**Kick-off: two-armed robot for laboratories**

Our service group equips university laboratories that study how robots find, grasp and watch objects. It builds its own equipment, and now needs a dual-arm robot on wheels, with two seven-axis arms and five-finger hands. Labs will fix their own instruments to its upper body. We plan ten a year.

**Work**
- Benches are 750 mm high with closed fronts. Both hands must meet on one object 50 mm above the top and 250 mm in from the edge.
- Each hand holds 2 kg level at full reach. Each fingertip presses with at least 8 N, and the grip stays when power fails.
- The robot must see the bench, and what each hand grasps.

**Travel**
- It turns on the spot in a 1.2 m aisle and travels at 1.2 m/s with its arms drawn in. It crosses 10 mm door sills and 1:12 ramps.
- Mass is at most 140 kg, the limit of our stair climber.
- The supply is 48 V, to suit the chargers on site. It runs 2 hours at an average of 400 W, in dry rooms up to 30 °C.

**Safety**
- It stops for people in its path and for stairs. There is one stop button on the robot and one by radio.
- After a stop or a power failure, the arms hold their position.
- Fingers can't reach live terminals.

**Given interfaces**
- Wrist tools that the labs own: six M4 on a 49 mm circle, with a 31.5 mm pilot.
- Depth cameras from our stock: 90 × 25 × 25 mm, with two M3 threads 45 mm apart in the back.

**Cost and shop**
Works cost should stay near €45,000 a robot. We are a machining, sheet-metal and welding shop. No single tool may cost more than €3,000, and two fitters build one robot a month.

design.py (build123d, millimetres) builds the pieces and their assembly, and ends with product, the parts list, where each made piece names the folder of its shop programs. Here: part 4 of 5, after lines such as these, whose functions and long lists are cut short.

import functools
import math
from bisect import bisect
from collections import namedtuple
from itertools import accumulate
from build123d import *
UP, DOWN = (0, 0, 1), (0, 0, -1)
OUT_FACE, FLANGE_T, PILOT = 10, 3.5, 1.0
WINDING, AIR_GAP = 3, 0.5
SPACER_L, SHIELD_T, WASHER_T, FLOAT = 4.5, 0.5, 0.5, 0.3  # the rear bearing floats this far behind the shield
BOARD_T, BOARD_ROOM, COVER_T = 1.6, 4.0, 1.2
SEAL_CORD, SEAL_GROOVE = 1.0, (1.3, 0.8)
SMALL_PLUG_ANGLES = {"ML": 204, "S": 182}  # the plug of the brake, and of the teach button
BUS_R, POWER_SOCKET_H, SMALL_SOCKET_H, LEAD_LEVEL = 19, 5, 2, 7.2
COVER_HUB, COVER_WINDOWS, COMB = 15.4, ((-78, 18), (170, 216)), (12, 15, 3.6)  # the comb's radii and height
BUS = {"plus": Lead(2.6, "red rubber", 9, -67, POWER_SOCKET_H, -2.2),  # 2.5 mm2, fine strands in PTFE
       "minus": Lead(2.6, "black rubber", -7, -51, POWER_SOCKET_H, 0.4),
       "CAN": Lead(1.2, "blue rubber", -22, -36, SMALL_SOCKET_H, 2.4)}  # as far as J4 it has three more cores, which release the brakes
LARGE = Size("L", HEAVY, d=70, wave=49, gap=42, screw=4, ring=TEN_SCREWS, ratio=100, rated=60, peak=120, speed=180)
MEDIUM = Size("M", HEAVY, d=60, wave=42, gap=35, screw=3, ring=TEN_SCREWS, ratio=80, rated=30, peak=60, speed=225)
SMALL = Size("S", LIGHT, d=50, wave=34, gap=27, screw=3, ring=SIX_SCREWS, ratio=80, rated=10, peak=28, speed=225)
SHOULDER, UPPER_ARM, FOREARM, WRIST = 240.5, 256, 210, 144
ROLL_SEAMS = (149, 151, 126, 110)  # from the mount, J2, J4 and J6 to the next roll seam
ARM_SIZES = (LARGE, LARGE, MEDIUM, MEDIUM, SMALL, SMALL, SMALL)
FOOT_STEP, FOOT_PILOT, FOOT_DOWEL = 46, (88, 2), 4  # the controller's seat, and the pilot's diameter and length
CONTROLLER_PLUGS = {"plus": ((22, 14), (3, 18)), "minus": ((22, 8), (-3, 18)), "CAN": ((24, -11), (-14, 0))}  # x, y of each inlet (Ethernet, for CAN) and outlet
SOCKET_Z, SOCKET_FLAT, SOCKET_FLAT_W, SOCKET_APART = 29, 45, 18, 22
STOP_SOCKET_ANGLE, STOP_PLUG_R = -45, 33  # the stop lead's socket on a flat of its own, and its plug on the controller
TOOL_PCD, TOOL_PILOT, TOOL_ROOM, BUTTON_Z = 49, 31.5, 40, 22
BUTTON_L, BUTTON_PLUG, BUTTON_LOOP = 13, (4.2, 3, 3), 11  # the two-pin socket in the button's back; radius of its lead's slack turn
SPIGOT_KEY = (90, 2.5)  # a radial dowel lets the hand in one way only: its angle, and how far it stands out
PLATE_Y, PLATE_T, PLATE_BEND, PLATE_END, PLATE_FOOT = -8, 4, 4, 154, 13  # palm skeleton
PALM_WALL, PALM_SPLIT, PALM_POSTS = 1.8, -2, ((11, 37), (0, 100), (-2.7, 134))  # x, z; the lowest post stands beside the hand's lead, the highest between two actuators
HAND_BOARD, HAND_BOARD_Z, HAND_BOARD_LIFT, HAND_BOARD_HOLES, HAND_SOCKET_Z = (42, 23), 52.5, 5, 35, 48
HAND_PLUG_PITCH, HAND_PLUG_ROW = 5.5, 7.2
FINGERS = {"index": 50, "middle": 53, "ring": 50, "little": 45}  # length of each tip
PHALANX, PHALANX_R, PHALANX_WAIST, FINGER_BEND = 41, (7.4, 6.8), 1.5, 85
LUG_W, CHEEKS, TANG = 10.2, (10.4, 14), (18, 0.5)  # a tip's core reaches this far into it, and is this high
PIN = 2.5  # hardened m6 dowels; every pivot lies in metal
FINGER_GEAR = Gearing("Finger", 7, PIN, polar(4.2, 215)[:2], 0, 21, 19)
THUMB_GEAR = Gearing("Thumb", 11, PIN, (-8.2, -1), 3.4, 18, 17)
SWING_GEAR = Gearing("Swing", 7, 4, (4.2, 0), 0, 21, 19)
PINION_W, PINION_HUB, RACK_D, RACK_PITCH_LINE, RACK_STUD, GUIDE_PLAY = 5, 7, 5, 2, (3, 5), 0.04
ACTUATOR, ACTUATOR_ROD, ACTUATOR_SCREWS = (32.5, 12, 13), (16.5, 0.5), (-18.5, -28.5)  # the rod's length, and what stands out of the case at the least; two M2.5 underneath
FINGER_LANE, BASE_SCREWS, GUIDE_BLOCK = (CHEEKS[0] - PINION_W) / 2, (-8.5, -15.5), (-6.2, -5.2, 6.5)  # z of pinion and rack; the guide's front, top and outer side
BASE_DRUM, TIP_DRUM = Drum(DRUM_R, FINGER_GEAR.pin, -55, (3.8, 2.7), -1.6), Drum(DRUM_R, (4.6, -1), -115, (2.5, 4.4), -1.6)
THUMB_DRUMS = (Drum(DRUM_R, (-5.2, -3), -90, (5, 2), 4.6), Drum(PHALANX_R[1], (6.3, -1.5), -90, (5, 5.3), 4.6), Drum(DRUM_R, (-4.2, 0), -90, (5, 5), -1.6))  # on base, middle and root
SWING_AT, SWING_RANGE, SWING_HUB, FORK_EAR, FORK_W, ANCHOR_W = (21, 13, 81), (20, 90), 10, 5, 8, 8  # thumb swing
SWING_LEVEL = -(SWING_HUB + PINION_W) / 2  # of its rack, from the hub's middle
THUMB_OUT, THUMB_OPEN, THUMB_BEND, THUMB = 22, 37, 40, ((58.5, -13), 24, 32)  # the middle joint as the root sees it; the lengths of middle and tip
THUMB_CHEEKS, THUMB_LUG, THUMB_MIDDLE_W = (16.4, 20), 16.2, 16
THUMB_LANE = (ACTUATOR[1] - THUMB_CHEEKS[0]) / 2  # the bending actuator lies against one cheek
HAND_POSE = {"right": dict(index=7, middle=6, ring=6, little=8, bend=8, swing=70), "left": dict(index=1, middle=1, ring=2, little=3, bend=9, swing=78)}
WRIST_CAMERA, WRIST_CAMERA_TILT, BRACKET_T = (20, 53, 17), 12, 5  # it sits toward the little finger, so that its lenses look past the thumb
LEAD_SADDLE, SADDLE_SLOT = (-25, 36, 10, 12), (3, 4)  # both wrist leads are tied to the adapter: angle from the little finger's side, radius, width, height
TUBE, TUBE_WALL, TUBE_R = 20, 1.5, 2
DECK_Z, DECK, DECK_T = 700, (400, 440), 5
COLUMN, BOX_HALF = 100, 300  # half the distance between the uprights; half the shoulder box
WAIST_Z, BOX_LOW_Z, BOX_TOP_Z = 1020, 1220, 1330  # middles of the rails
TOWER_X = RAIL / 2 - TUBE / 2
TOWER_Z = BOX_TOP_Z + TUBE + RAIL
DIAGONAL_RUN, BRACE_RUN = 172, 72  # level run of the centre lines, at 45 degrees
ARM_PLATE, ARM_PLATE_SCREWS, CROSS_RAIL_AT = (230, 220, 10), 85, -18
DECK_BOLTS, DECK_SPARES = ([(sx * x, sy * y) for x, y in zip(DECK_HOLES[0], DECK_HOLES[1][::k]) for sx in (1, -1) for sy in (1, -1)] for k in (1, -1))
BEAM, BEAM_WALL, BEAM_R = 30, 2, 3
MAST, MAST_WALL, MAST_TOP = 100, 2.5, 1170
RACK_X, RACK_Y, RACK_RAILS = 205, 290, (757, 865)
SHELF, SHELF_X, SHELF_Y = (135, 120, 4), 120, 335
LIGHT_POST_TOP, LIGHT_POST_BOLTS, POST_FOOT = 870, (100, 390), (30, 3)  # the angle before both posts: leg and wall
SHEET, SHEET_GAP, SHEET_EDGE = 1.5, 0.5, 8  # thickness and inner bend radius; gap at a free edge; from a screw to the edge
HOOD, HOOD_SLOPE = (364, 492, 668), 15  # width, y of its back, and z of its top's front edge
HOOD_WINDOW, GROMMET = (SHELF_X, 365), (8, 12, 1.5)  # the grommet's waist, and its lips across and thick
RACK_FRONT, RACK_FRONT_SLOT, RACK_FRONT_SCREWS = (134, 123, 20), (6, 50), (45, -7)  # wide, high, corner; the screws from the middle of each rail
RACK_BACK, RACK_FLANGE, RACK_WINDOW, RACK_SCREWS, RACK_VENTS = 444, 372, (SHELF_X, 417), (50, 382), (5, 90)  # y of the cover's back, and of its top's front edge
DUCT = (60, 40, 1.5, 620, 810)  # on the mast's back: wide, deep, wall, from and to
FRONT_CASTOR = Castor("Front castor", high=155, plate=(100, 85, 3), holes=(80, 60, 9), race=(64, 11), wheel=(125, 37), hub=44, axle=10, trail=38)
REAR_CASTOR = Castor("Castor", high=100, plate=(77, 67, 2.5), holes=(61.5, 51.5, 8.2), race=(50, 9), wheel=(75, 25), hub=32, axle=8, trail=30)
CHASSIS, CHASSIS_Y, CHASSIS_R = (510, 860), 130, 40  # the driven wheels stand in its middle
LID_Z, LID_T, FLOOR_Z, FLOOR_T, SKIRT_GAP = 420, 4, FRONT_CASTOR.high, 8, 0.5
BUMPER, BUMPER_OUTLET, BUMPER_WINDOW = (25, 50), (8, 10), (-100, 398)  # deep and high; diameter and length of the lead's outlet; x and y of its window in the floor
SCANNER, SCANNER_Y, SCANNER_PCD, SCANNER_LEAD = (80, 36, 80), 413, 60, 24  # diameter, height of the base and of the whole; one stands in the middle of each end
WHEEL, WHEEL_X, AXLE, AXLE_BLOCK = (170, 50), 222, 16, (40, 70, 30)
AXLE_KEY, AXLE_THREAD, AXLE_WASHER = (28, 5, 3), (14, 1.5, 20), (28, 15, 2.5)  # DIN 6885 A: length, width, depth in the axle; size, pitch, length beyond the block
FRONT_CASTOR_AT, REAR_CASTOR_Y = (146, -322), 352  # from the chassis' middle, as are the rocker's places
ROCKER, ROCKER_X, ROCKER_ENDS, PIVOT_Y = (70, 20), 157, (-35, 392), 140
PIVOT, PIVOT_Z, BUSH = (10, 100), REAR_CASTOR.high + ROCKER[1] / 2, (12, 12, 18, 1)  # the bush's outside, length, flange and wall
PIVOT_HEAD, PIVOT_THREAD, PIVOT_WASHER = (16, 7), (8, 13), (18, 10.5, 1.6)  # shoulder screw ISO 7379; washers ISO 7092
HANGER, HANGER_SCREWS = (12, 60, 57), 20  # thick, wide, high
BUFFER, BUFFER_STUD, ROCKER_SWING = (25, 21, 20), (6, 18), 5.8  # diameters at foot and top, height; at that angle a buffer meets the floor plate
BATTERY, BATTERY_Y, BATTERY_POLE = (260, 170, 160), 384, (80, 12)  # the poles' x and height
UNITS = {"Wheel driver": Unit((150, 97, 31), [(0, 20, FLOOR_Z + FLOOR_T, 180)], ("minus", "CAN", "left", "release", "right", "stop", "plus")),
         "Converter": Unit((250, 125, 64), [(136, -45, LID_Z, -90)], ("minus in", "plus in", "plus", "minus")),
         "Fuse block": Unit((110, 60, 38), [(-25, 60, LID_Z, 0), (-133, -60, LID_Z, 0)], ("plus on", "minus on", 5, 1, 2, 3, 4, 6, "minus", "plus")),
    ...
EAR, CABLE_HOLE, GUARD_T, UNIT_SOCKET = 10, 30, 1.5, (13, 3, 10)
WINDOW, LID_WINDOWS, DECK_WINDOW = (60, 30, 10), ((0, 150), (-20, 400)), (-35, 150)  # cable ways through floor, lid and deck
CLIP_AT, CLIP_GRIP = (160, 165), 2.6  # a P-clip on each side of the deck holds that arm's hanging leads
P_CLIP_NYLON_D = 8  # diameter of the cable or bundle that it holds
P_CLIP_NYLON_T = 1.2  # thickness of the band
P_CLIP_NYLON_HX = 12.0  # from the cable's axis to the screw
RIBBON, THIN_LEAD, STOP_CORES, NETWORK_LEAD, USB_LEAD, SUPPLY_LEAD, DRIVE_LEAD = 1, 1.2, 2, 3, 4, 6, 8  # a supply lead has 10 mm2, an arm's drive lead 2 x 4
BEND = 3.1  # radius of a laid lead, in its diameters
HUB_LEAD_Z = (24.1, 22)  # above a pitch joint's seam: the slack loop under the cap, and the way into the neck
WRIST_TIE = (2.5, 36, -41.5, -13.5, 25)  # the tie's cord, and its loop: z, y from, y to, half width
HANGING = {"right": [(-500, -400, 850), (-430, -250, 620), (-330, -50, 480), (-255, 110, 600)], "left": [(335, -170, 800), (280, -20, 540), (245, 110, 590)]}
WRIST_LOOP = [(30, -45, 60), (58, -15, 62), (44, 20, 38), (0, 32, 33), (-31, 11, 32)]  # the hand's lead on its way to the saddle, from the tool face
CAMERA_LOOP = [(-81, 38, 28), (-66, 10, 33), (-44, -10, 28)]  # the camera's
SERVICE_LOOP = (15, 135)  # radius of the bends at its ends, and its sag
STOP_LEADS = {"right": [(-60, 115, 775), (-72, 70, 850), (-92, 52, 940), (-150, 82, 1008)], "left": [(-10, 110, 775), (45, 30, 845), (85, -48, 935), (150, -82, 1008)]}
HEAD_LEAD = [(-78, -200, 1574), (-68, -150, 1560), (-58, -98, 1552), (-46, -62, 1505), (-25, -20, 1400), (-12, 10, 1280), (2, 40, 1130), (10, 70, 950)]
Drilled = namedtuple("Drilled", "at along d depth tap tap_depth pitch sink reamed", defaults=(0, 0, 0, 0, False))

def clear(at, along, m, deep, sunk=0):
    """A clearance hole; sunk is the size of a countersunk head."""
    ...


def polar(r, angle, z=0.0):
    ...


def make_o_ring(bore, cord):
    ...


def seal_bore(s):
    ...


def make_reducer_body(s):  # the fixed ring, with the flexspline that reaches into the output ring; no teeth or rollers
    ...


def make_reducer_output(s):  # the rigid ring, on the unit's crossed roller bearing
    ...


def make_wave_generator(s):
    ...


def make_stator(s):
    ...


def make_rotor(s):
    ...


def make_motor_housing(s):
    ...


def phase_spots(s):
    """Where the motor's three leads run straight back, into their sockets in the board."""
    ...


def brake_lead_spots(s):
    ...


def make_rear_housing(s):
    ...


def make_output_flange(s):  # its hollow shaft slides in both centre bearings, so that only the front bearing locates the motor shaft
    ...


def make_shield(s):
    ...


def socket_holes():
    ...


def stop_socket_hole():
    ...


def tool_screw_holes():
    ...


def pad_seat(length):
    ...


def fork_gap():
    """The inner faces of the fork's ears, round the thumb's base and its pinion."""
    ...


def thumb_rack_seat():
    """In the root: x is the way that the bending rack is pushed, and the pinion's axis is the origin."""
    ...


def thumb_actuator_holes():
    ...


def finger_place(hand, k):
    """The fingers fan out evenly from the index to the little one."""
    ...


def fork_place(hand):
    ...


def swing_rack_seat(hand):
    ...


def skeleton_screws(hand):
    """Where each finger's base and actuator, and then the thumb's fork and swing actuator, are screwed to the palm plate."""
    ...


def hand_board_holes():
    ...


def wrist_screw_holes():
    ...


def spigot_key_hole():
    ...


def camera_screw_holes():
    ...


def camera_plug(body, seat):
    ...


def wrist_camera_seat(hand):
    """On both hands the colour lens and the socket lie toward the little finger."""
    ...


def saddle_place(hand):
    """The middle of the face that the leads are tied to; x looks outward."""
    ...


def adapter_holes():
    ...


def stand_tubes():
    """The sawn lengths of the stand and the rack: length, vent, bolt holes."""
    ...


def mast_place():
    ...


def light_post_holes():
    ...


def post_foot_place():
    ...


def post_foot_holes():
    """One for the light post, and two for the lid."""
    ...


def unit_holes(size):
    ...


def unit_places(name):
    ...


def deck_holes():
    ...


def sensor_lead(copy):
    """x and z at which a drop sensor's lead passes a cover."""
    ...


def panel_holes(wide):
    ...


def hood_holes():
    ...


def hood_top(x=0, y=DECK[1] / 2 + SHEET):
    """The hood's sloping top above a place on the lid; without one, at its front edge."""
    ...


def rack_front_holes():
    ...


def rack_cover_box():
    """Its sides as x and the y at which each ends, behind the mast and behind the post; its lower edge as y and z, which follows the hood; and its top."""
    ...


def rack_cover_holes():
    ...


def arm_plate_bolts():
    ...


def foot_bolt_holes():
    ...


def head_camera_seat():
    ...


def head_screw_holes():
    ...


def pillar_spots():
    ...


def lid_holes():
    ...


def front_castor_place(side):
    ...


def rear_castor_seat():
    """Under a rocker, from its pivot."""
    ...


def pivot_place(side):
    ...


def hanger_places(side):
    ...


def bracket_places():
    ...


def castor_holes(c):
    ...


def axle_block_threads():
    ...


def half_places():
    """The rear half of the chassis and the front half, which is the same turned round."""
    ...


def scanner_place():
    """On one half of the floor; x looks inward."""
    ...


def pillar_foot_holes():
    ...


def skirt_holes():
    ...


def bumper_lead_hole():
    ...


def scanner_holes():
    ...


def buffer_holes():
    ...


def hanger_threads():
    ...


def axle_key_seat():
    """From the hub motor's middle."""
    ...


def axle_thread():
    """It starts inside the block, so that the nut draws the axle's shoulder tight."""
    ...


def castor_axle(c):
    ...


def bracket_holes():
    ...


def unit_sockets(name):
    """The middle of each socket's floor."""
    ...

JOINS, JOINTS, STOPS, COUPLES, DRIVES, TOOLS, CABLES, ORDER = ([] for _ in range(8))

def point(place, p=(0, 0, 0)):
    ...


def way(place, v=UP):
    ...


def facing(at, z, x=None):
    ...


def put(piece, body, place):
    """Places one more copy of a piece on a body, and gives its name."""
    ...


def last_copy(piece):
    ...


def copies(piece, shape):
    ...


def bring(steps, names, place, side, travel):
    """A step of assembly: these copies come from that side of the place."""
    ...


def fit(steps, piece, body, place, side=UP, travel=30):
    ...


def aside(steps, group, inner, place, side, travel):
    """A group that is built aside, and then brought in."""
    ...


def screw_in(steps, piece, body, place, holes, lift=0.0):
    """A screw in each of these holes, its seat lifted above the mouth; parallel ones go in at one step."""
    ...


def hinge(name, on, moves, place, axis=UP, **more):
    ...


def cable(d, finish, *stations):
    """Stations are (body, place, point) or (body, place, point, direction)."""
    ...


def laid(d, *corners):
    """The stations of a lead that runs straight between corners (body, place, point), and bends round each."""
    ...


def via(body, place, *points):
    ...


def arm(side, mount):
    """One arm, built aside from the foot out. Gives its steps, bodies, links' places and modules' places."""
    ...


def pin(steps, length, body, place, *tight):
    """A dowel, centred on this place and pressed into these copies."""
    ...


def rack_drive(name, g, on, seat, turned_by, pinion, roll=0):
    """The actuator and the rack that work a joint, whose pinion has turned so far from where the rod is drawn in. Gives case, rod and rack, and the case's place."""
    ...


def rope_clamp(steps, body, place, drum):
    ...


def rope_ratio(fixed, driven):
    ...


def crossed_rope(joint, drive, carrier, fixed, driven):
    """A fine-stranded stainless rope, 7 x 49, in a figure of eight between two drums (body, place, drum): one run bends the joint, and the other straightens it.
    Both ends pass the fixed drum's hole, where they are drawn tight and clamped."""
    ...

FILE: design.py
def tip_on(steps, piece, body, place, length):
    """A tip with its pad, bonded on its core and brought between its cheeks."""
    inner = []
    core = fit(inner, "Tip core", body, place)
    rope_clamp(inner, body, place, TIP_DRUM)
    tip = fit(inner, piece, body, place, (1, 0, 0), 15)
    JOINS.extend([[tip, core, "glue"], [fit(inner, "Grip pad", body, place * pad_seat(length).location, UP, 4), tip, "glue"]])
    aside(steps, body, inner, place, (1, 0, 0), 20)


def finger(name, palm, place, angle, length):
    """One finger on its base, with its actuator. Gives its steps, and the actuator's body and place."""
    first, last, steps = f"{name} phalanx", f"{name} tip", []
    bent = place * Rot(0, 0, angle)
    curl = bent * Pos(PHALANX, 0) * Rot(0, 0, angle * rope_ratio(BASE_DRUM, TIP_DRUM))
    hinge(name, palm, first, place, range=[-angle, FINGER_BEND - angle])
    hinge(f"{name} middle joint", first, last, curl)

    fit(steps, "Finger base", palm, place)
    rope_clamp(steps, palm, place, BASE_DRUM)
    pinion = put("Finger pinion", first, bent * Pos(0, 0, FINGER_LANE))
    parts, case = rack_drive(name, FINGER_GEAR, palm, place * Pos(0, 0, FINGER_LANE), angle, pinion)
    bring(steps, parts[2:], place, (1, 0, 0), 30)
    bring(steps, parts[:2], place, (-1, 0, 0), 15)
    bring(steps, [pinion], place, (0, 1, 0), 20)
    phalanx = fit(steps, "Phalanx", first, bent, (1, 0, 0), 20)
    tip_on(steps, f"Fingertip {length}", last, curl, length)
    pin(steps, 6, first, bent * Pos(*FINGER_GEAR.pin, CHEEKS[1] / 2 - 3), phalanx, pinion)
    for at in (bent, curl):
        pin(steps, CHEEKS[1], first, at, phalanx)
    crossed_rope(f"{name} middle joint", name, first, (palm, place, BASE_DRUM), (last, curl, TIP_DRUM))
    JOINS.append([fit(steps, "Phalanx cover", first, bent, (0, 1, 0), 20), phalanx, "glue"])
    return steps, (palm, case)


def thumb_hub(place, hand, swing):
    x, y, _ = polar(1, swing)
    return place * facing((hand * SWING_AT[0], *SWING_AT[1:]), (y, -hand * x, 0), (hand * x, y, 0))


def thumb_swivel(name, palm, place, hand, swing):
    """The thumb's base and ball on their fork, with the swing actuator. Gives their steps, and that actuator's body and place."""
    body, hub, steps = f"{name} base", thumb_hub(place, hand, swing), []
    hinge(f"{name} swing", palm, body, hub, (0, hand, 0), range=[a - swing for a in SWING_RANGE])
    base = fit(steps, "Thumb base", body, hub)
    knuckle, under = hub * Pos(THUMB_OUT, 0), hub * facing((0, -SWING_HUB / 2, 0), (0, -1, 0), (1, 0, 0))
    rope_clamp(steps, body, knuckle, THUMB_DRUMS[0])
    pinion = fit(steps, "Thumb pinion", body, knuckle * Pos(0, 0, THUMB_LANE), DOWN, 15)
    pin(steps, 10, body, knuckle * Pos(*THUMB_GEAR.pin, THUMB_LANE + PINION_W / 2), base, pinion)
    pinion = fit(steps, "Swing pinion", body, under * Pos(0, 0, PINION_W / 2), UP, 10)
    pin(steps, 10, body, under * Pos(SWING_GEAR.pin), base, pinion)
    fork = fit(steps, "Thumb fork", palm, place * fork_place(hand), (0, -1, 0), 25)
    JOINS.append([fit(steps, "Dowel 4x24", palm, place * fork_place(hand) * facing((sum(fork_gap()) / 2 - 12, SWING_AT[1], 0), (1, 0, 0)), DOWN, 30), fork, "press"])
    JOINS.append([fit(steps, "Thumb ball", body, hub, (1, 0, 0), 40), base, "glue"])
    parts, case = rack_drive(f"{name} swing", SWING_GEAR, palm, place * swing_rack_seat(hand), swing - SWING_RANGE[0], pinion)
    inner = []
    fit(inner, "Actuator anchor", palm, case)
    bring(inner, parts[:2], case, (-1, 0, 0), 45)
    bring(inner, parts[2:], case, (1, 0, 0), 15)
    aside(steps, f"{name} swing drive", inner, case, (-1, 0, 0), 30)
    return steps, (palm, case)


def thumb(steps, name, hub, bend):
    """The thumb's three segments, pinned on its base. Gives the bending actuator's body and place."""
    swing, first, second, last = (f"{name} {part}" for part in ("base", "root", "middle", "tip"))
    knuckle, curl = hub * Pos(THUMB_OUT, 0), bend * rope_ratio(*THUMB_DRUMS[:2])
    bent = knuckle * Rot(0, 0, THUMB_OPEN + bend)
    drum = bent * Pos(THUMB[0])
    middle = drum * Rot(0, 0, math.degrees(math.atan2(*THUMB[0][::-1])) + curl)
    end = middle * Pos(THUMB[1], 0) * Rot(0, 0, curl * rope_ratio(THUMB_DRUMS[2], TIP_DRUM))
    hinge(f"{name} bend", swing, first, bent, range=[-bend, THUMB_BEND - bend])
    hinge(f"{name} middle joint", first, second, middle)
    hinge(f"{name} end joint", second, last, end)

    outer = []
    link = fit(outer, "Thumb middle", second, middle)
    tip_on(outer, "Thumb tip", last, end, THUMB[2])
    rope_clamp(outer, second, middle, THUMB_DRUMS[1])
    pin(outer, THUMB_MIDDLE_W, second, end, link)
    inner = []
    root = fit(inner, "Thumb root", first, bent)
    rope_clamp(inner, first, drum, THUMB_DRUMS[2])
    parts, case = rack_drive(f"{name} bend", THUMB_GEAR, first, bent * thumb_rack_seat(), bend, last_copy("Thumb pinion"), roll=-90)
    bring(inner, parts[:2], bent, (0, -1, 0), 20)
    screw_in(inner, "Countersunk screw M2.5x6", first, bent, thumb_actuator_holes(), -0.15)
    bring(inner, parts[2:], case, (1, 0, 0), 35)
    aside(inner, f"{name} end", outer, middle, (1, 0, 0), 20)
    pin(inner, THUMB_CHEEKS[1], first, drum, root)
    aside(steps, name, inner, hub, (1, 0, 0), 30)
    pin(steps, THUMB_CHEEKS[1], first, bent, root)
    crossed_rope(f"{name} middle joint", f"{name} bend", first, (swing, knuckle, THUMB_DRUMS[0]), (second, middle, THUMB_DRUMS[1]))
    crossed_rope(f"{name} end joint", f"{name} middle joint", second, (first, drum, THUMB_DRUMS[2]), (last, end, TIP_DRUM))
    JOINS.append([fit(steps, "Thumb middle cover", second, middle, (0, 1, 0), 16), link, "glue"])
    for side, out in (("left", UP), ("right", DOWN)):
        JOINS.append([fit(steps, f"Thumb cover {side}", first, bent, out, 25), root, "glue"])
    return first, case


def camera(steps, body, place):
    bring(steps, [put("Depth camera", body, place), put("Depth camera glass", body, place)], place, UP, 30)
    screw_in(steps, "Cap screw M3x8", body, place, camera_screw_holes())


def hand_on(steps, side, palm, tool):
    """Adapter, camera and hand on an arm's tool face. Gives the hand's place, and its actuators' bodies and places."""
    hand, pose, inner = (1 if side == "left" else -1), HAND_POSE[side], []
    place, keyed = tool, []
    adapter = fit(keyed, f"Wrist adapter {side}", palm, tool)
    JOINS.append([fit(keyed, "Dowel 4x10", palm, tool * Pos(polar(TOOL_PCD / 2, 270, -4)), DOWN, 10), adapter, "glue"])  # the flange's face stays flat for other tools
    aside(steps, f"{side} wrist adapter", keyed, tool, UP, 10)
    screw_in(steps, "Cap screw M4x12", palm, tool, [h._replace(at=(*h.at[:2], 6)) for h in tool_screw_holes()])
    camera(steps, palm, tool * wrist_camera_seat(hand).location)

    wrist, key = fit(inner, "Wrist base", palm, place), spigot_key_hole()
    JOINS.append([fit(inner, f"Dowel {PIN}x10", palm, place * facing(key.at, key.along) * Pos(0, 0, -SPIGOT_KEY[1]), DOWN, 12), wrist, "press"])
    fit(inner, "Palm plate", palm, place)
    screw_in(inner, "Cap screw M3x10", palm, place, wrist_screw_holes(), PLATE_T)
    fit(inner, "Hand socket", palm, place * facing((0, PLATE_Y - PLATE_T, HAND_SOCKET_Z), (0, -1, 0)), UP, 10)
    for hole in hand_board_holes():
        fit(inner, "Board spacer", palm, place * facing(hole.at, (0, 1, 0)), UP, 10)
    fit(inner, "Hand board", palm, place * facing((0, PLATE_Y + HAND_BOARD_LIFT, HAND_BOARD_Z), (0, 1, 0), (1, 0, 0)), UP, 30)
    screw_in(inner, "Cap screw M2x10", palm, place, hand_board_holes(), HAND_BOARD_LIFT + BOARD_T)
    screws, motors = skeleton_screws(hand), []
    for k, (name, length) in enumerate(FINGERS.items()):
        built, motor = finger(f"{side} {name}", palm, place * finger_place(hand, k), pose[name], length)
        aside(inner, f"{side} {name}", built, place * finger_place(hand, k), (1, 0, 0), 80)
        screw_in(inner, "Countersunk screw M2.5x8", palm, place, screws[k], -0.15)
        motors.append(motor)
    built, swinger = thumb_swivel(f"{side} thumb", palm, place, hand, pose["swing"])
    aside(inner, f"{side} thumb swivel", built, place, (0, 1, 0), 60)
    screw_in(inner, "Countersunk screw M2.5x8", palm, place, screws[4][:2], -0.15)
    screw_in(inner, "Countersunk screw M2.5x14", palm, place, screws[4][2:], -0.15)
    fit(inner, f"Palm shell {side}", palm, place, (0, 1, 0), 60)
    fit(inner, f"Back shell {side}", palm, place, (0, -1, 0), 40)
    screw_in(inner, "Tapping screw 2.2x13", palm, place, [Drilled((x, PLATE_Y - PLATE_T - 2, z), (0, 1, 0), 0, 0) for x, z in PALM_POSTS])
    bender = thumb(inner, f"{side} thumb", thumb_hub(place, hand, pose["swing"]), pose["bend"])

    aside(steps, f"{side} hand", inner, place, UP, 20)
    screw_in(steps, "Countersunk screw M3x16", palm, tool, adapter_holes(), -0.15)
    return place, motors + [bender, swinger]


def along(at, x, y):
    """The place of a tube: its middle, the way it runs, and the way its +y side looks."""
    return facing(at, Vector(x).cross(Vector(y)), x)


def welded(steps, piece, place, to, side=UP, travel=40):
    """A tube or plate that comes from that side, and is welded to these copies."""
    name = put(piece, "frame", place)
    steps.append({"put": [name], "from": list(side), "travel": travel})
    JOINS.extend([name, other, "weld"] for other in to)
    return name


def arm_mount(side):
    x, z = COLUMN + TUBE / 2 + DIAGONAL_RUN / 2, BOX_LOW_Z - TUBE / 2 - DIAGONAL_RUN / 2
    return Rot(0, 0, 0 if side > 0 else 180) * Pos(x, 0, z) * Rot(0, 135, 0) * Pos(0, 0, TUBE / 2 + ARM_PLATE[2])

def frame():
    """The welded frame on its deck (MIG fillets). Gives its steps, and the waist rails at its sides."""
    steps, X, Y, sides = [], (1, 0, 0), (0, 1, 0), (1, -1)
    deck = fit(steps, "Deck", "frame", Pos(0, 0, DECK_Z))
    corners = [(sx, sy) for sx in sides for sy in sides]
    posts = {(sx, sy): welded(steps, "Upright", along((sx * COLUMN, sy * COLUMN, (DECK_Z + BOX_TOP_Z - TUBE / 2) / 2), UP, (0, -1, 0)), [deck]) for sx, sy in corners}
    rails = {}
    for z in (DECK_Z + TUBE / 2, WAIST_Z, BOX_LOW_Z):
        for s in sides:
            low = z < WAIST_Z
            welded(steps, "Rail", along((0, s * COLUMN, z), X, (0, -1, 0) if low else UP), [posts[1, s], posts[-1, s]], (0, s, 0))
            rails[s, z] = welded(steps, "Rail", along((s * COLUMN, 0, z), Y, (s, 0, 0) if low else UP), [posts[s, 1], posts[s, -1]], (s, 0, 0))
    for sx, sy in corners:
        for out in (Vector(sx, 0, 0), Vector(0, sy, 0)):
            at = Vector(sx * COLUMN, sy * COLUMN, DECK_Z + BRACE_RUN / 2) + out * (TUBE + BRACE_RUN) / 2
            welded(steps, "Foot brace", along(at, out - Vector(UP), out + Vector(UP)), [deck, posts[sx, sy]], out + Vector(UP))

    wings, wing_posts, diagonals, end = {}, {}, {}, BOX_HALF - TUBE / 2
    for sx, sy in corners:
        wings[sx, sy] = welded(steps, "Wing rail", along((sx * (BOX_HALF + COLUMN + TUBE / 2) / 2, sy * COLUMN, BOX_LOW_Z), X, UP), [posts[sx, sy]], (sx, 0, 0))
        place = arm_mount(sx) * along((0, sx * sy * COLUMN, -ARM_PLATE[2] - TUBE / 2), X, UP)
        diagonals[sx, sy] = welded(steps, "Diagonal", place, [posts[sx, sy], wings[sx, sy]], (0, sy, 0))
        wing_posts[sx, sy] = welded(steps, "Wing post", along((sx * end, sy * COLUMN, (BOX_LOW_Z + BOX_TOP_Z) / 2), UP, (0, -1, 0)), [wings[sx, sy]])
    for s in sides:
        welded(steps, "Rail", along((s * end, 0, BOX_LOW_Z), Y, UP), [wings[s, 1], wings[s, -1]], (s, 0, 0))
        welded(steps, "Rail", arm_mount(s) * along((CROSS_RAIL_AT, 0, -ARM_PLATE[2] - TUBE / 2), Y, (-1, 0, 0)), [diagonals[s, 1], diagonals[s, -1]], (s, 0, -1))
    tops = {sy: welded(steps, "Top rail", along((0, sy * COLUMN, BOX_TOP_Z), X, UP), [d[sx, sy] for d in (posts, wing_posts) for sx in sides]) for sy in sides}
    for x in (-end, -COLUMN, COLUMN, end):
        welded(steps, "Rail", along((x, 0, BOX_TOP_Z), Y, UP), tops.values())

    tower = {(sx, sy): welded(steps, "Rail", along((sx * TOWER_X, sy * COLUMN, (BOX_TOP_Z + TOWER_Z) / 2), UP, (0, -1, 0)), [tops[sy]]) for sx, sy in corners}
    crown = [welded(steps, piece, along((0, sy * COLUMN, TOWER_Z), X, UP), [tower[1, sy], tower[-1, sy]]) for piece, sy in (("Camera rail", -1), ("Rail", 1))]
    for s in sides:
        welded(steps, "Rail", along((s * TOWER_X, 0, TOWER_Z), Y, UP), crown)
    return steps, {s: rails[s, WAIST_Z] for s in sides}


def stand():
    """The stand, the mast and the rack, welded on the chassis' lid (MIG fillets)."""
    steps, X, Y, sides = [], (1, 0, 0), (0, 1, 0), (1, -1)
    lid = fit(steps, "Chassis lid", "frame", Pos(0, CHASSIS_Y, LID_Z))
    x, y, z = (DECK[0] - BEAM) / 2, (DECK[1] - BEAM) / 2, DECK_Z - DECK_T - BEAM / 2
    posts = {(sx, sy): welded(steps, "Stand post", along((sx * x, sy * y, (LID_Z + z - BEAM / 2) / 2), UP, (sx, 0, 0) if sx == sy else (0, sy, 0)), [lid]) for sx in sides for sy in sides}
    rear, front = (welded(steps, "Stand end rail", along((0, s * y, z), X, UP), [posts[1, s], posts[-1, s]]) for s in sides)
    for s in sides:
        welded(steps, "Stand side rail", along((s * x, 0, z), Y, UP), [rear, front])
    mast = welded(steps, "Mast", mast_place(), [lid, rear], Y)
    welded(steps, "Mast cap", Pos(0, mast_place().position.Y, MAST_TOP), [mast])
    post = welded(steps, "Rack post", along((RACK_X, RACK_Y, LID_Z + stand_tubes()["Rack post"][0] / 2), UP, X), [lid])
    for z in RACK_RAILS:
        rail = welded(steps, "Rack rail", along(((RACK_X - BEAM / 2 + MAST / 2) / 2, RACK_Y, z), X, UP), [mast, post], Y, 80)
        welded(steps, "Shelf", Pos(SHELF_X, SHELF_Y, z + BEAM / 2 + SHELF[2]), [rail])
    return steps


def guard(thick, place):
    ORDER.append({"put": [put(f"Edge guard {thick}", "frame", place)], "in_place": "opened"})


def equip(steps, *names):
    for name in names:
        for place in unit_places(name):
            fit(steps, name, "frame", place, {"Computer": (0, -1, 0), "Network switch": (0, -1, 0)}.get(name, UP), 130)
            screw_in(steps, "Cap screw M4x10" if name == "Wheel driver" else "Cap screw M4x6", "frame", place, unit_holes(UNITS[name].size))
            steps[-1]["travel"] = 90


def castor(steps, name, c, on, place):
    """A castor under a body. Gives its wheel's joint and tyre."""
    wheel = place * facing(castor_axle(c), (0, 1, 0))
    parts = [put(f"{c.name} plate", on, place), put(f"{c.name} fork", f"{name} fork", place), put(f"{c.name} wheel", f"{name} wheel", wheel)]
    bring(steps, parts, place, DOWN, 20)
    hinge(f"{name} swivel", on, f"{name} fork", place)
    hinge(f"{name} wheel", f"{name} fork", f"{name} wheel", wheel)
    return [f"{name} wheel", parts[2]]


def rocker(side, s):
    """A rocker with its driven wheel and rear castor, hung under the floor. Gives the wheels' joints and tyres."""
    body, pivot, steps = f"{side} rocker", pivot_place(s), []
    axle = Pos(0, CHASSIS_Y, WHEEL[0] / 2) * Rot(0, 0, 90 - 90 * s)
    block, hub, trailing = axle * Pos(ROCKER_X, 0), axle * Pos(WHEEL_X, 0), pivot * rear_castor_seat()
    hinge(body, "frame", body, pivot, (1, 0, 0), range=[-ROCKER_SWING, ROCKER_SWING], holds_by="load")  # the ground sets it
    hinge(f"{side} wheel", body, f"{side} wheel", Pos(hub.position), (1, 0, 0))

    beam = fit(steps, "Rocker", body, pivot)
    for k in (1, -1):
        JOINS.append([fit(steps, "Rocker bush", body, pivot * facing((k * ROCKER[0] / 2, 0, 0), (k, 0, 0)), UP, 15), beam, "press"])
    for hole, k in zip(buffer_holes(), (-1, 1)):
        STOPS.append({"joint": body, "at": k * ROCKER_SWING, "between": [fit(steps, "Rocker buffer", body, pivot * Pos(hole.at), UP, 25), last_copy("Chassis floor")]})
    motor = [put("Hub motor axle", body, hub), put("Hub motor wheel", f"{side} wheel", hub)]
    inner, back = [], block * facing((-AXLE_BLOCK[0] / 2, 0, 0), (-1, 0, 0))
    bring(inner, motor, hub, (1, 0, 0), 45)
    fit(inner, "Axle key", body, hub * axle_key_seat().location, UP, 10)
    fit(inner, "Axle block", body, block, (-1, 0, 0), 65)
    fit(inner, "Axle washer", body, back, UP, 25)
    fit(inner, "Axle nut", body, back * Pos(0, 0, AXLE_WASHER[2]), UP, 25)  # 35 N m
    aside(steps, f"{side} hub motor", inner, block, DOWN, 20)
    screw_in(steps, "Cap screw M8x35", body, block, axle_block_threads(), ROCKER[1])
    DRIVES.append({"joint": f"{side} wheel", "by": motor, "rated": 8, "peak": 20, "speed": 1010, "brake": True})  # 1.5 m/s; with the arms out, the driver is held to 0.8
    tyre = castor(steps, f"{side} rear castor", REAR_CASTOR, body, trailing)
    screw_in(steps, "Cap screw M8x20", body, trailing, castor_holes(REAR_CASTOR))
    steps[-1]["travel"] += REAR_CASTOR.high
    for place in hanger_places(s):
        fit(steps, "Rocker hanger", "frame", place, UP, 30)
    head, tail = (place * facing((k * HANGER[0] / 2, 0, 0), (k, 0, 0)) for place, k in zip(hanger_places(s), (1, -1)))
    screw = head * Pos(0, 0, PIVOT_WASHER[2])
    fit(steps, "Pivot washer", "frame", head, UP, 10)
    fit(steps, "Pivot screw", "frame", screw, UP, PIVOT[1] + 20)
    fit(steps, "Pivot washer", "frame", tail, UP, 20)
    fit(steps, "Lock nut M8", "frame", screw * facing((0, 0, -PIVOT[1]), DOWN), UP, 20)
    aside(ORDER, body, steps, pivot, DOWN, 40)
    for place in hanger_places(s):
        screw_in(ORDER, "Cap screw M6x20", "frame", place, hanger_threads(), FLOOR_T)
    return [[f"{side} wheel", motor[1]], tyre]


def enclose(end, half):
    """Scanner, skirt and bumper of one half of the chassis."""
    seat, inner, travel = half * scanner_place(), [], CHASSIS[1] / 2 + 30
    guard(FLOOR_T, half * Pos(*BUMPER_WINDOW, FLOOR_Z + FLOOR_T))
    bring(ORDER, [put("Laser scanner", "frame", seat), put("Laser scanner hood", "frame", seat)], half, UP, 20)
    screw_in(ORDER, "Cap screw M5x16", "frame", seat, scanner_holes(), FLOOR_T)
    JOINS.append([fit(inner, "Skirt", "frame", half), fit(inner, "Bumper", "frame", half, (0, 1, 0), travel), "glue"])
    aside(ORDER, f"{end} skirt", inner, half, (0, 1, 0), travel)
    screw_in(ORDER, "Cap screw M4x10", "frame", half, skirt_holes())


def chassis():
    """The chassis with its wheels and battery, open at the top. Gives the wheels' joints and tyres."""
    floor, tyres = Pos(0, CHASSIS_Y, FLOOR_Z + FLOOR_T), []
    fit(ORDER, "Chassis floor", "frame", floor)
    guard(FLOOR_T, floor)
    pillars = [floor * Pos(x, y) * Rot(0, 0, 0 if x > 0 else 180) for x, y in pillar_spots()]
    bring(ORDER, [put("Pillar", "frame", place) for place in pillars], floor, UP, 10)
    screw_in(ORDER, "Cap screw M8x20", "frame", floor, pillar_foot_holes())
    for side, s in (("left", 1), ("right", -1)):
        tyres += rocker(side, s) + [castor(ORDER, f"{side} front castor", FRONT_CASTOR, "frame", front_castor_place(s))]
        from_above = [clear((*h.at[:2], FLOOR_T), DOWN, 8, FLOOR_T) for h in castor_holes(FRONT_CASTOR)]
        bolt_through(8, 25, front_castor_place(s), from_above, FRONT_CASTOR.plate[2] + FLOOR_T, lambda x, y: (x - s * FRONT_CASTOR_AT[0], 0, 0))
    fit(ORDER, "Battery", "frame", Pos(0, BATTERY_Y, FLOOR_Z + FLOOR_T))
    for k, place in enumerate(bracket_places(), 1):
        inner = []
        JOINS.append([fit(inner, "Battery bracket", "frame", place), fit(inner, "Battery foam", "frame", place, DOWN, 10), "glue"])
        aside(ORDER, f"battery bracket {k}", inner, place, UP, BATTERY[2] + 20)
        screw_in(ORDER, "Cap screw M5x10", "frame", place, bracket_holes())
    equip(ORDER, "Wheel driver")
    for end, half in half_places().items():
        enclose(end, half)
    return tyres


def sleeve(side, place, holes, thick):
    """Sleeves in the tubes that lie behind these holes of a plate."""
    seats = [place * facing(Vector(h.at) + Vector(h.along) * thick, -Vector(h.along)) for h in holes]
    bring(ORDER, [put(f"Sleeve {side}", "frame", seat) for seat in seats], seats[0], UP, side + 2)


def bolt_through(m, length, place, holes, grip, out):
    """Screws with lock nuts; out gives the side from which the nut at x, y is brought under its screw."""
    screw_in(ORDER, f"Cap screw M{m}x{length}", "frame", place, holes)
    for h in holes:
        nut = place * facing(Vector(h.at) + Vector(h.along) * grip, h.along)
        path = [[v * (length - grip + 1) for v in way(nut)], list(out(nut.position.X, nut.position.Y))]
        ORDER.append({"put": [put(f"Lock nut M{m}", "frame", nut)], "path": path})


def covers():
    """The stand's panels, the hood and the rack's covers, which go on when the leads are laid."""
    grommet = lambda place: ORDER.append({"put": [put("Grommet", "frame", place)], "in_place": "opened"})
    upright = lambda turn, out: Rot(0, 0, turn) * Plane.XZ.offset(out + SHEET).location
    here, (wide, long), inner = Pos(), DECK, []
    duct = fit(ORDER, "Cable duct", "frame", Pos(0, long / 2 + MAST + DUCT[1] / 2, DUCT[3]), (0, 1, 0), 20)
    JOINS.append([duct, last_copy("Mast"), "glue"])
    JOINS.append([fit(inner, "Hood", "frame", here), fit(inner, "Hood back", "frame", upright(0, -HOOD[1]), DOWN, 10), "weld"])  # TIG, along the outer corner
    ORDER.extend([{"group": "hood", "steps": inner}, {"put": ["@hood"], "path": [[0, 0, 40], [0, 300, 0]]}])
    screw_in(ORDER, "Cap screw M4x6", "frame", here, hood_holes())
    guard(SHEET, hood_top(*HOOD_WINDOW))
    grommet(facing((sensor_lead(1)[0], HOOD[1], sensor_lead(1)[1]), (0, 1, 0)))
    fit(ORDER, "Rack cover", "frame", here, (0, 1, 0), 150)
    screw_in(ORDER, "Cap screw M4x6", "frame", here, rack_cover_holes())
    guard(SHEET, Pos(*RACK_WINDOW, rack_cover_box()[2]))
    rack = upright(0, BEAM / 2 - RACK_Y) * Pos(SHELF_X, sum(RACK_RAILS) / 2 + RACK_FRONT_SCREWS[1])
    for piece, place, holes in (("Rack front", rack, rack_front_holes()), ("Front panel", upright(0, long / 2), panel_holes(wide)),
                                *(("Side panel", upright(turn, wide / 2), panel_holes(long)) for turn in (90, -90))):
        fit(ORDER, piece, "frame", place, UP, 20)
        screw_in(ORDER, "Cap screw M4x6", "frame", place, holes)
    grommet(upright(0, long / 2) * Pos(sensor_lead(0)))


def body():
    """Everything that carries the arms. Gives the wheels' joints and tyres."""
    tyres, here = chassis(), Pos()
    aside(ORDER, "stand", stand(), here, UP, 20)
    screw_in(ORDER, "Cap screw M8x20", "frame", Pos(0, CHASSIS_Y, LID_Z), lid_holes()[:len(pillar_spots())])
    post = along((RACK_X + BEAM, RACK_Y, (LID_Z + LIGHT_POST_TOP) / 2), UP, (-1, 0, 0))
    sleeve(BEAM, post, [h._replace(along=(0, 1, 0)) for h in light_post_holes()], 0)
    fit(ORDER, "Light post", "frame", post, (0, -1, 0), 20)
    screw_in(ORDER, "Cap screw M6x40", "frame", post, light_post_holes(), BEAM)
    fit(ORDER, "Post foot", "frame", post_foot_place(), UP, 10)
    screw_in(ORDER, "Cap screw M5x8", "frame", post_foot_place(), post_foot_holes()[1:])
    screw_in(ORDER, "Cap screw M5x10", "frame", post_foot_place(), post_foot_holes()[:1])
    for window in LID_WINDOWS:
        guard(LID_T, Pos(*window, LID_Z))
    equip(ORDER, *(name for name in UNITS if name not in ("Wheel driver", "Hand terminals")))
    steps, waist = frame()
    sleeve(BEAM, Pos(0, 0, DECK_Z), deck_holes()[:len(DECK_BOLTS)], DECK_T)
    aside(ORDER, "frame", steps, here, (0, -1, 0.05), 40)
    bolt_through(6, 45, Pos(0, 0, DECK_Z), deck_holes()[:len(DECK_BOLTS)], DECK_T + BEAM, lambda x, y: (x, 0, 0) if abs(x) > abs(y) else (0, y, 0))
    guard(DECK_T, Pos(*DECK_WINDOW, DECK_Z))
    equip(ORDER, "Hand terminals")
    covers()
    for s in (1, -1):
        clip = Pos(s * CLIP_AT[0], CLIP_AT[1], DECK_Z) * Rot(0, 0, 90)
        fit(ORDER, "Cable clip", "frame", clip)
        screw_in(ORDER, "Cap screw M4x8", "frame", clip, [clear((P_CLIP_NYLON_HX, 0, CLIP_GRIP), DOWN, 4, CLIP_GRIP)])
    head = Pos(0, 0, TOWER_Z + TUBE / 2)
    sleeve(TUBE, head, head_screw_holes(), BRACKET_T)
    fit(ORDER, "Camera bracket", "frame", head)
    bolt_through(4, 35, head, head_screw_holes(), BRACKET_T + TUBE, lambda x, y: (0, -y, 0))
    camera(ORDER, "frame", head * head_camera_seat().location)
    for s in (-1, 1):
        sleeve(TUBE, arm_mount(s), arm_plate_bolts(), ARM_PLATE[2])
        fit(ORDER, "Arm plate", "frame", arm_mount(s))
        bolt_through(5, 40, arm_mount(s), arm_plate_bolts(), ARM_PLATE[2] + TUBE, lambda x, y: (0, y, 0))
    return tyres, waist


def robot():
    tyres, waist = body()
    limbs = {}
    for side, s in (("right", -1), ("left", 1)):
        steps, bodies, links, seats = arm(side, arm_mount(s))
        aside(ORDER, f"{side} arm", steps, arm_mount(s), UP, 15)
        screw_in(ORDER, "Cap screw M5x18", "frame", arm_mount(s), foot_bolt_holes())
        ORDER[-1] = {"put": ORDER[-1]["put"], "path": [[v * 45 for v in way(arm_mount(s), DOWN)], [0, 250, 0]]}
        tool = links[7] * Pos(0, 0, WRIST - ROLL_SEAMS[3])
        limbs[side] = (bodies, links, seats, tool, *hand_on(ORDER, side, bodies[7], tool))
        sheet = Rot(0, 0, 0 if s > 0 else 180) * Pos(COLUMN, 0, WAIST_Z + TUBE / 2)
        ORDER.append({"put": [put("Red sheet", "frame", sheet)], "path": [[-s * 115, 0, 20], [0, -250, 0]]})
        JOINS.append([ORDER[-1]["put"][0], waist[s], "glue"])  # double-sided tape
    return tyres, limbs


def board_top(s):
    return s.board - BOARD_T


def through_bore(s, on, moves, entry, leaving, lane):
    """A lead lies free in the hollow shaft, and twists evenly over its length. Its lane is along y of both places."""
    twist, start = (entry.inverse() * leaving).orientation.Z, s.track
    return [(moves if k > 2 else on, entry * Rot(0, 0, twist * k / 6), (0, lane, start + (OUT_FACE - start) * k / 6)) for k in range(1, 6)]


def into_roll_joint(s, body, base, lead):
    """The last corners of a bus lead that is plugged along the axis."""
    return via(body, base, polar(BUS_R, lead.inlet, board_top(s) - 2 * POWER_SOCKET_H), polar(BUS_R, lead.inlet, board_top(s) - lead.socket))


def at_plug(s, body, base, lead, angle):
    """The first corners of a lead that leaves its socket level with the board; the power pins are angled."""
    return via(body, base, *[polar(BUS_R, angle, board_top(s) - lead.socket)] * (lead.socket < POWER_SOCKET_H), polar(BUS_R, angle, s.level))


def wire_foot(foot, base):
    """From the foot's sockets to the controller, and through its hole to the first joint."""
    top = FOOT_STEP - BOARD_T
    for name, lead in BUS.items():
        ((x, y), outlet), level = CONTROLLER_PLUGS[name], top - LEAD_LEVEL
        d = NETWORK_LEAD if name == "CAN" else lead.d
        cable(d, lead.finish, *laid(d, *via("frame", foot, (SOCKET_FLAT - 8, y, SOCKET_Z), (x, y, SOCKET_Z), (x, y, top - POWER_SOCKET_H))))
        corners = via("frame", foot, *[(*outlet, top - lead.socket)] * (name == "CAN"), (*outlet, level), *((-1 - lead.lane, -1, z) for z in (level, FOOT_STEP + 7)))
        cable(lead.d, lead.finish, *laid(lead.d, *corners, *into_roll_joint(LARGE, "frame", base, lead)))
    corners = ((SOCKET_FLAT - 5, SOCKET_Z), (STOP_PLUG_R, SOCKET_Z), (STOP_PLUG_R, top - POWER_SOCKET_H))
    cable(STOP_CORES, "yellow rubber", *laid(STOP_CORES, *via("frame", foot, *(polar(r, STOP_SOCKET_ANGLE, z) for r, z in corners))))


def wire_joint(k, bodies, seats, lead):
    """One lead of the bus, from a joint's board through its comb and its hollow shaft to the next joint's board."""
    (s, after), (on, moves), ((base, out), (seat, _)) = (row[k:k + 2] for row in (ARM_SIZES, bodies, seats))
    entry, leaving, lane = base * Rot(0, 0, BUS["minus"].outlet), out * Rot(0, 0, 90 if k % 2 else 180), lead.lane
    if k % 2:  # the loop under the cap gives the length that plugs the next module outside its link
        r, z, (_, low), mouth = s.d / 2 - 1.8, HUB_LEAD_Z[0] + lane, HUB_LEAD_Z, s.shell + 5
        onward = via(moves, out, (-lane, 0, z), *(polar(r, a, z) for a in (0, 45, 90, 135)), (-r, -lane, low), (-mouth, -lane, low)) + into_roll_joint(after, moves, seat, lead)
    else:
        beside = via(moves, seat, (after.d / 2 + 7, -lane, after.plate + 2), polar(BUS_R + 6.6, lead.inlet, after.level))
        onward = via(moves, leaving, (0, lane, OUT_FACE + FLANGE_T + 5)) + beside + at_plug(after, moves, seat, lead, lead.inlet)[::-1]
    start = at_plug(s, on, base, lead, lead.outlet) + via(on, base, polar(COMB[0] - 1, lead.outlet, s.level)) + via(on, entry, (0, lane, s.level), (0, lane, s.track))
    cable(lead.d, lead.finish, *laid(lead.d, *start), *through_bore(s, on, moves, entry, leaving, lane), *laid(lead.d, (moves, leaving, (0, lane, OUT_FACE)), *onward))


def wire_arm(bodies, links, seats):
    """Power and CAN from the foot through every joint, and each joint's own leads. The leads come with their pins and plugs, which pass the shafts one by one."""
    wire_foot(links[0], seats[0][0])
    for k, (s, on, (base, out)) in enumerate(zip(ARM_SIZES, bodies, seats)):
        plug = polar(BUS_R, SMALL_PLUG_ANGLES[s.core.name])[:2]
        small = via(on, base, (*plug, board_top(s) - SMALL_SOCKET_H), (*plug, s.cover - THIN_LEAD))
        for spot in phase_spots(s):
            cable(s.core.phase, "black rubber", *laid(s.core.phase, *via(on, base, (*spot, s.stack_end - WINDING), (*spot, s.board))))
        for spot in brake_lead_spots(s):
            cable(THIN_LEAD, "white rubber", *laid(THIN_LEAD, *small, *via(on, base, (*spot, s.cover - THIN_LEAD), (*spot, s.spigot + SHIELD_T))))
        if k < 6:
            for lead in BUS.values():
                wire_joint(k, bodies, seats, lead)
        else:
            turn = [polar(BUTTON_LOOP, a, BUTTON_Z + 3 * (270 - a) / 540) for a in range(-270, 271, 45)]  # it also takes J7's twist
            button = via(bodies[7], links[7], (0, 0, turn[0][2]), *turn, (0, SMALL.shell - BUTTON_L + BUTTON_PLUG[2], BUTTON_Z))
            cable(THIN_LEAD, "white rubber", *laid(THIN_LEAD, *small, (on, base, (0, 0, s.cover - THIN_LEAD)), *button))


def wire_hand(side, palm, place, hand, motors):
    """From the hand's socket to its board, and from there to each actuator."""
    top, edge = PLATE_Y + HAND_BOARD_LIFT + BOARD_T + 2.5, HAND_BOARD_Z - HAND_BOARD[1] / 2
    corners = ((1, HAND_SOCKET_Z), (4.2, HAND_SOCKET_Z), (4.2, edge + 2.5), (1.2, edge - 0.7), (1.2, edge - 5.5), (7.7, edge - 5.5), (7.7, edge + 1))  # above the plate, and z
    cable(RIBBON, "black rubber", *laid(RIBBON, *via(palm, place, *((0, PLATE_Y + y, z) for y, z in corners))))
    for k, (body, case) in enumerate(motors):
        x = hand * HAND_PLUG_PITCH * (0.5 - k if k < 4 else 6.5 - k)
        start = (palm, place, (x, top, HAND_BOARD_Z + HAND_PLUG_ROW), (0, 1, 0))
        over = (palm, place, (hand * -1.5 * (k + 2), 13, SWING_AT[2] + SWING_LEVEL), UP)  # past the swing actuator, beside the thumb's ball
        if k < 4:
            route = [over, (palm, place, (over[2][0], 10, 86), UP), (body, case, (-ACTUATOR[0] - 5, 2, 0)), (body, case, (-ACTUATOR[0], 2, 0), (1, 0, 0))]
        elif k == 4:
            hub = thumb_hub(place, hand, HAND_POSE[side]["swing"])
            route = [(palm, place, (hand * -1.5, 12, 72), UP), *via(palm, place, (hand * -1, 10, 83), (hand * 6, 6, 90), (hand * 15, 9, 94)),
                     *via(f"{side} thumb base", hub, (4, 12.5, 0), (8, 8.5, -3), (13, 5, -6.4)), (body, case, (THUMB_GEAR.setback, -4.2, 18)), (body, case, (-4, -4.2, ACTUATOR[2] / 2))]
        else:
            route = [(body, case, (-10, 2, -hand * ACTUATOR[2] / 2), (0, 0, hand))]
        cable(THIN_LEAD, "red rubber", start, *route)


def socket_of(name, label, copy=0):
    """Where a socket or terminal of a bought unit lies, and the way it looks."""
    place = unit_places(name)[copy]
    return Vector(point(place, unit_sockets(name)[label])), Vector(way(place, (0, -1, 0)))


def window(at, dx, dy):
    return (at[0] + dx, at[1] + dy)


def through(*points):
    return via("frame", Pos(), *points)


def run(d, start, *moves, end=()):
    """The stations of a lead from one socket to another, or to where its moves end. A number takes it up or down to that level, a pair across to that x and y."""
    out = lambda at, side=None: [at] + ([at + side * (BEND * d + UNIT_SOCKET[1] + 2)] if side else [])
    corners = out(*start)
    for move in moves + (((*out(*end)[-1],)[:2],) if moves and end else ()):
        x, y, z = corners[-1]
        corners.append(Vector(*move, z) if isinstance(move, tuple) else Vector(x, y, move))
    return laid(d, *through(*corners, *(out(*end)[::-1] if end else ())))


def wire(d, colour, start, *way):
    cable(d, f"{colour} rubber", *run(d, start, *way[:-1], end=way[-1]))


def wire_supply():
    """48 V to the wheels and 24 V to the arms, each through both contactors."""
    front, rear = (functools.partial(window, at) for at in LID_WINDOWS)
    switch, converter, driver, contactor, fuse = (functools.partial(socket_of, name) for name in ("Main switch", "Converter", "Wheel driver", "Contactor", "Fuse block"))
    plus, minus = ((Vector(side * BATTERY_POLE[0], BATTERY_Y, FLOOR_Z + FLOOR_T + BATTERY[2] + BATTERY_POLE[1]),) for side in (1, -1))
    red, black = (functools.partial(wire, SUPPLY_LEAD, colour) for colour in ("red", "black"))
    red(plus, 360, rear(-8, 0), 485, switch("battery"))
    red(plus, 380, rear(20, 0), 472, socket_of("Charge socket", "plus"))
    black(minus, 380, rear(6, 8), 472, socket_of("Charge socket", "minus"))
    red(switch("converter"), 520, (-65, 205), converter("plus in"))
    black(minus, 366, front(20, 6), 495, converter("minus in"))
    red(switch("wheels"), 500, contactor("48 V in"))
    red(contactor("48 V out"), 490, contactor("48 V in", 1))
    red(contactor("48 V out", 1), 510, front(-22, -6), 220, driver("plus"))
    black(minus, 354, (50, 250), driver("minus"))
    red(converter("plus"), 490, fuse("plus"))
    black(converter("minus"), 490, fuse("minus"))
    red(fuse("plus on"), 490, contactor("24 V in"))
    red(contactor("24 V out"), 490, contactor("24 V in", 1))
    red(contactor("24 V out", 1), 490, fuse("plus", 1))
    black(fuse("minus on"), 478, fuse("minus", 1))
    black(fuse(4, 1), 485, socket_of("Brake chopper", "supply"))
    for side, s in (("left", 1), ("right", -1)):  # phases, encoder and brake of a hub motor
        (at, out), z = driver(side), WHEEL[0] / 2
        corners = via(f"{side} rocker", Pos(), (s * (WHEEL_X + axle_thread()["to"][0]), CHASSIS_Y, z)) + through((at.X, CHASSIS_Y, z), (at.X, CHASSIS_Y, at.Z), at)
        cable(DRIVE_LEAD, "black rubber", *laid(DRIVE_LEAD, *corners))


def wire_control():
    """The stop circuit, and supply and data of all that stays on in a stop."""
    front, deck, hood, rack = (functools.partial(window, at) for at in (LID_WINDOWS[0], DECK_WINDOW, HOOD_WINDOW, RACK_WINDOW))
    relay, computer, hub, driver, fuse = (functools.partial(socket_of, name) for name in ("Safety relay", "Computer", "USB hub", "Wheel driver", "Fuse block"))
    yellow, black = (functools.partial(wire, USB_LEAD, colour) for colour in ("yellow", "black"))
    yellow(fuse(3), 470, relay("supply"))
    yellow(socket_of("Stop station", "relay"), 985, (-52, 330), 832, (-20, 330), 540, (-80, 330), (-80, 180), relay("button"))
    black(socket_of("Stop receiver", "relay"), (68, 380), rack(-22, 6), 700, hood(-22, 8), 530, (98, 200), relay("radio"))
    for k in (0, 1):  # each contactor's coil and mirror contact
        yellow(relay(k), 500 + 20 * k, socket_of("Contactor", "coil", k))
    yellow(relay("wheels"), 480, front(-8, -8), 230, driver("stop"))
    black(relay("computer"), 560, (132, 200), hood(12, -8), 720, computer("stop"))
    black(fuse(1), 570, (142, 200), hood(22, -8), 720, computer("supply"))
    black(socket_of("Network switch", "supply"), rack(22, 6), 700, hood(22, 8), 580, (142, 200), fuse(2))
    black(fuse(4), 475, hub("supply"))
    black(driver("CAN"), 230, front(20, -8), 588, (120, 200), hood(0, -8), 720, computer("CAN"))
    black(hub("computer"), 545, hood(-12, -8), 720, computer("USB"))
    black(socket_of("Network switch", "computer"), rack(-14, 6), 850, computer("Ethernet"))
    black(socket_of("Serial converter", "USB"), hood(17, 0), 535, hub("serial"))
    black(socket_of("Serial converter", "RS485"), hood(5, 0), 576, (125, 170), deck(24, 9), 756, socket_of("Hand terminals", "RS485"))
    black(fuse(3, 1), 590, deck(0, -9), 740, (-25, 115), socket_of("Hand terminals", "supply"))
    head = Pos(0, 0, TOWER_Z + TUBE / 2) * head_camera_seat().location
    cable(USB_LEAD, "black rubber", *run(USB_LEAD, hub("head"), 630, deck(8, -1), 730), *through(*HEAD_LEAD[::-1]), camera_plug("frame", head))

def wire_guards():
    """Scanners, bumpers and drop sensors to the safety relay; its stop lines to the release station, and that station's supply."""
    front = functools.partial(window, LID_WINDOWS[0])
    relay, station, standby = (functools.partial(socket_of, name) for name in ("Safety relay", "Release station", "Standby battery"))
    yellow, black = (functools.partial(wire, USB_LEAD, colour) for colour in ("yellow", "black"))
    for k, (end, half) in enumerate(half_places().items()):
        spot = lambda x, y: tuple(point(half, (x, y))[:2])
        plug = Vector(point(half * scanner_place(), (0, -SCANNER[0] / 2, SCANNER_LEAD)))
        outlet = Vector(point(half, Vector(bumper_lead_hole().at) - (0, BUMPER_OUTLET[1], 0)))
        black((plug,), spot(-200, SCANNER_Y), 260, front(-200 + 400 * k, 7), front(-12 + 8 * k, 7), 510 + 15 * k, relay(f"{end} scanner"))
        black((outlet,), spot(0, BUMPER_WINDOW[1]), 135, spot(*BUMPER_WINDOW), 280, spot(-185, BUMPER_WINDOW[1]), front(-185 + 370 * k, 7), front(-20 + 24 * k, 7), 545 - 10 * k,
              relay(f"{end} bumper"))
        sensor = socket_of("Drop sensor", "relay", 1 - k)
        black(sensor, (sensor[0].X, (450, -195)[k]), 548, *[(70, 200)] * (end == "rear"), relay(f"{end} drop"))
    yellow(station("relay"), 554, (-72, 346), (-72, 190), relay("arms"))
    black(socket_of("Fuse block", 5), 505, (-90, 200), standby("supply"))
    black(standby("release"), 510, (-100, 366), (-30, 366), station("supply"))
    black(station("wheels"), 480, window(LID_WINDOWS[1], 8, -7), 398, (-15, 200), 205, socket_of("Wheel driver", "release"))


def service_loop(first, last, lower):
    """The stations of a lead that hangs slack between these two."""
    (r, sag), up = SERVICE_LOOP, Vector(UP)
    ends = [(Vector(point(place, p)), Vector(way(place, along)) * out) for (_, place, p, along), out in ((first, 1), (last, -1))]
    start, end = (at + (along - up) * r * math.tan(math.radians(along.get_angle(-up)) / 2) for at, along in ends)
    bottom = ((start.X + end.X) / 2, (start.Y + end.Y) / 2, sum(at.Z for at, _ in ends) / 2 - sag - lower)
    return [(first[0], Pos(), start, DOWN), (first[0], Pos(), bottom, Vector(end.X - start.X, end.Y - start.Y).normalized()), (last[0], Pos(), end, UP)]


def wire_limb(side, bodies, links, seats, tool, place, motors):
    """The leads to one arm's foot, and the outside leads of its hand and its camera."""
    s, palm, (cord, z, back, front, half) = (1 if side == "left" else -1), bodies[7], WRIST_TIE
    deck, hood, rack = (functools.partial(window, at) for at in (DECK_WINDOW, HOOD_WINDOW, RACK_WINDOW))
    wire_arm(bodies, links, seats)
    wire_hand(side, palm, place, s, motors)
    power, network = (("frame", links[0], (SOCKET_FLAT + 33.6, *hole.at[1:]), (-1, 0, 0)) for hole in socket_holes())
    cable(DRIVE_LEAD, "black rubber", *run(DRIVE_LEAD, socket_of("Fuse block", 1 + (s > 0), 1), 620, deck(-15 + 5 * s, -6), 720), *through((s * 70, 40, 800), (s * 72, s * 15, 930)), power)
    under = run(USB_LEAD + 1, socket_of("Network switch", side), rack(7 - 5 * s, 6), 700, hood(7 - 5 * s, 8), 600 + 5 * s, (127 - 5 * s, 180), deck(22, -3 + 4 * s), 720)
    cable(USB_LEAD + 1, "white rubber" if s < 0 else "black rubber", *under, *through((s * 15, 105, 755), (s * 50, 50, 745), (s * 62, -s * 15, 900)), network)
    hole = stop_socket_hole()
    stop = ("frame", links[0], Vector(hole.at) - Vector(hole.along) * 22.4, hole.along)
    cable(USB_LEAD, "black rubber", *run(USB_LEAD, socket_of("Release station", side), 590 - 5 * s, (-68 + 4 * s, 346), (-68 + 4 * s, 200), deck(-12 + 4 * s, 4), 720), *through(*STOP_LEADS[side]), stop)

    loop = [(half, (back + front) / 2), (half - 5, front - 2), (0, front), (5 - half, front - 2), (-half, (back + front) / 2), (5 - half, back + 2), (0, back), (half - 5, back + 2)]
    cable(cord, "black rubber", *via(bodies[6], links[6], *((x, y, z) for x, y in loop + loop[:1])))
    hanging = lambda d: [(bodies[6], links[6], (d / 2 - 2, back - USB_LEAD / 2, z), UP), (bodies[6], links[6], (d - 4, back - 22, z - 30)),
                         *through(*[(px + d, py, pz - 3 * d) for px, py, pz in HANGING[side]], (s * 222, 155 + d, 712))][::-1]
    clip = lambda d: ("frame", Pos(), (s * CLIP_AT[0], CLIP_AT[1] + d / 2 - USB_LEAD / 2, DECK_Z + P_CLIP_NYLON_D / 2 + P_CLIP_NYLON_T), (s, 0, 0))
    saddle, (_, saddle_r, wide, high) = tool * saddle_place(s), LEAD_SADDLE
    under, over, beside = SMALL.shell - saddle_r + SADDLE_SLOT[0] / 2 + 0.1, USB_LEAD + cord / 2, (wide + cord) / 2
    strap = [(palm, saddle, (under, -wide / 2, 0), (0, 1, 0)), (palm, saddle, (under, wide / 2, 0), (0, 1, 0))]
    cable(cord, "white rubber", *strap, *via(palm, saddle, (0, beside, 0), (over, USB_LEAD / 2, 0), (over, -USB_LEAD / 2, 0), (0, -beside, 0)), strap[0])

    def outward(d, lane):
        tied = [(palm, saddle, (USB_LEAD / 2, lane * USB_LEAD / 2, k * high / 2), UP) for k in (-1, 1)]
        return [*through((s * 100, 168 + d, 752)), clip(d), *hanging(d), *service_loop(hanging(d)[-1], tied[0], d), *tied]

    mirrored = lambda loop: via(palm, tool, *((s * x, y, z) for x, y, z in loop[::-1]))
    cable(USB_LEAD, "black rubber", *run(USB_LEAD, socket_of("Hand terminals", side), 730), *outward(4 - 4 * s, -s), *mirrored(WRIST_LOOP),
          (palm, place, (0, PLATE_Y - PLATE_T - 22.4, HAND_SOCKET_Z), (0, 1, 0)))
    cable(USB_LEAD, "black rubber", *run(USB_LEAD, socket_of("USB hub", side), 635 + 10 * s, deck(-2 + 18 * s, 10), 720), *outward(4 + 4 * s, s), *mirrored(CAMERA_LOOP),
          camera_plug(palm, tool * wrist_camera_seat(s).location))


if __name__ == "__main__":
    tyres, limbs = robot()
    wire_supply()
    wire_control()
    wire_guards()
    for side, limb in limbs.items():
        wire_limb(side, *limb)
    assembly = Compound(children=[
        *copies("Motor housing L", make_motor_housing(LARGE)),  # Motor housing L
        *copies("Rear housing L", make_rear_housing(LARGE)),  # Rear housing L
        *copies("Output flange L", make_output_flange(LARGE)),  # Output flange L
        *copies("Shield L", make_shield(LARGE)),  # Shield L
        *copies("Reducer body L", make_reducer_body(LARGE)),  # Reducer body L
        *copies("Reducer output L", make_reducer_output(LARGE)),  # Reducer output L
        *copies("Wave generator L", make_wave_generator(LARGE)),  # Wave generator L
        *copies("Stator L", make_stator(LARGE)),  # Stator L
        *copies("Rotor L", make_rotor(LARGE)),  # Rotor L
        *copies("O-ring L", make_o_ring(seal_bore(LARGE), SEAL_CORD)),  # O-ring L
        *copies("Motor housing M", make_motor_housing(MEDIUM)),  # Motor housing M
        *copies("Rear housing M", make_rear_housing(MEDIUM)),  # Rear housing M
        *copies("Output flange M", make_output_flange(MEDIUM)),  # Output flange M
        *copies("Shield M", make_shield(MEDIUM)),  # Shield M
        *copies("Reducer body M", make_reducer_body(MEDIUM)),  # Reducer body M
        *copies("Reducer output M", make_reducer_output(MEDIUM)),  # Reducer output M
        *copies("Wave generator M", make_wave_generator(MEDIUM)),  # Wave generator M
        *copies("Stator M", make_stator(MEDIUM)),  # Stator M
        *copies("Rotor M", make_rotor(MEDIUM)),  # Rotor M
        *copies("O-ring M", make_o_ring(seal_bore(MEDIUM), SEAL_CORD)),  # O-ring M
        *copies("Motor housing S", make_motor_housing(SMALL)),  # Motor housing S
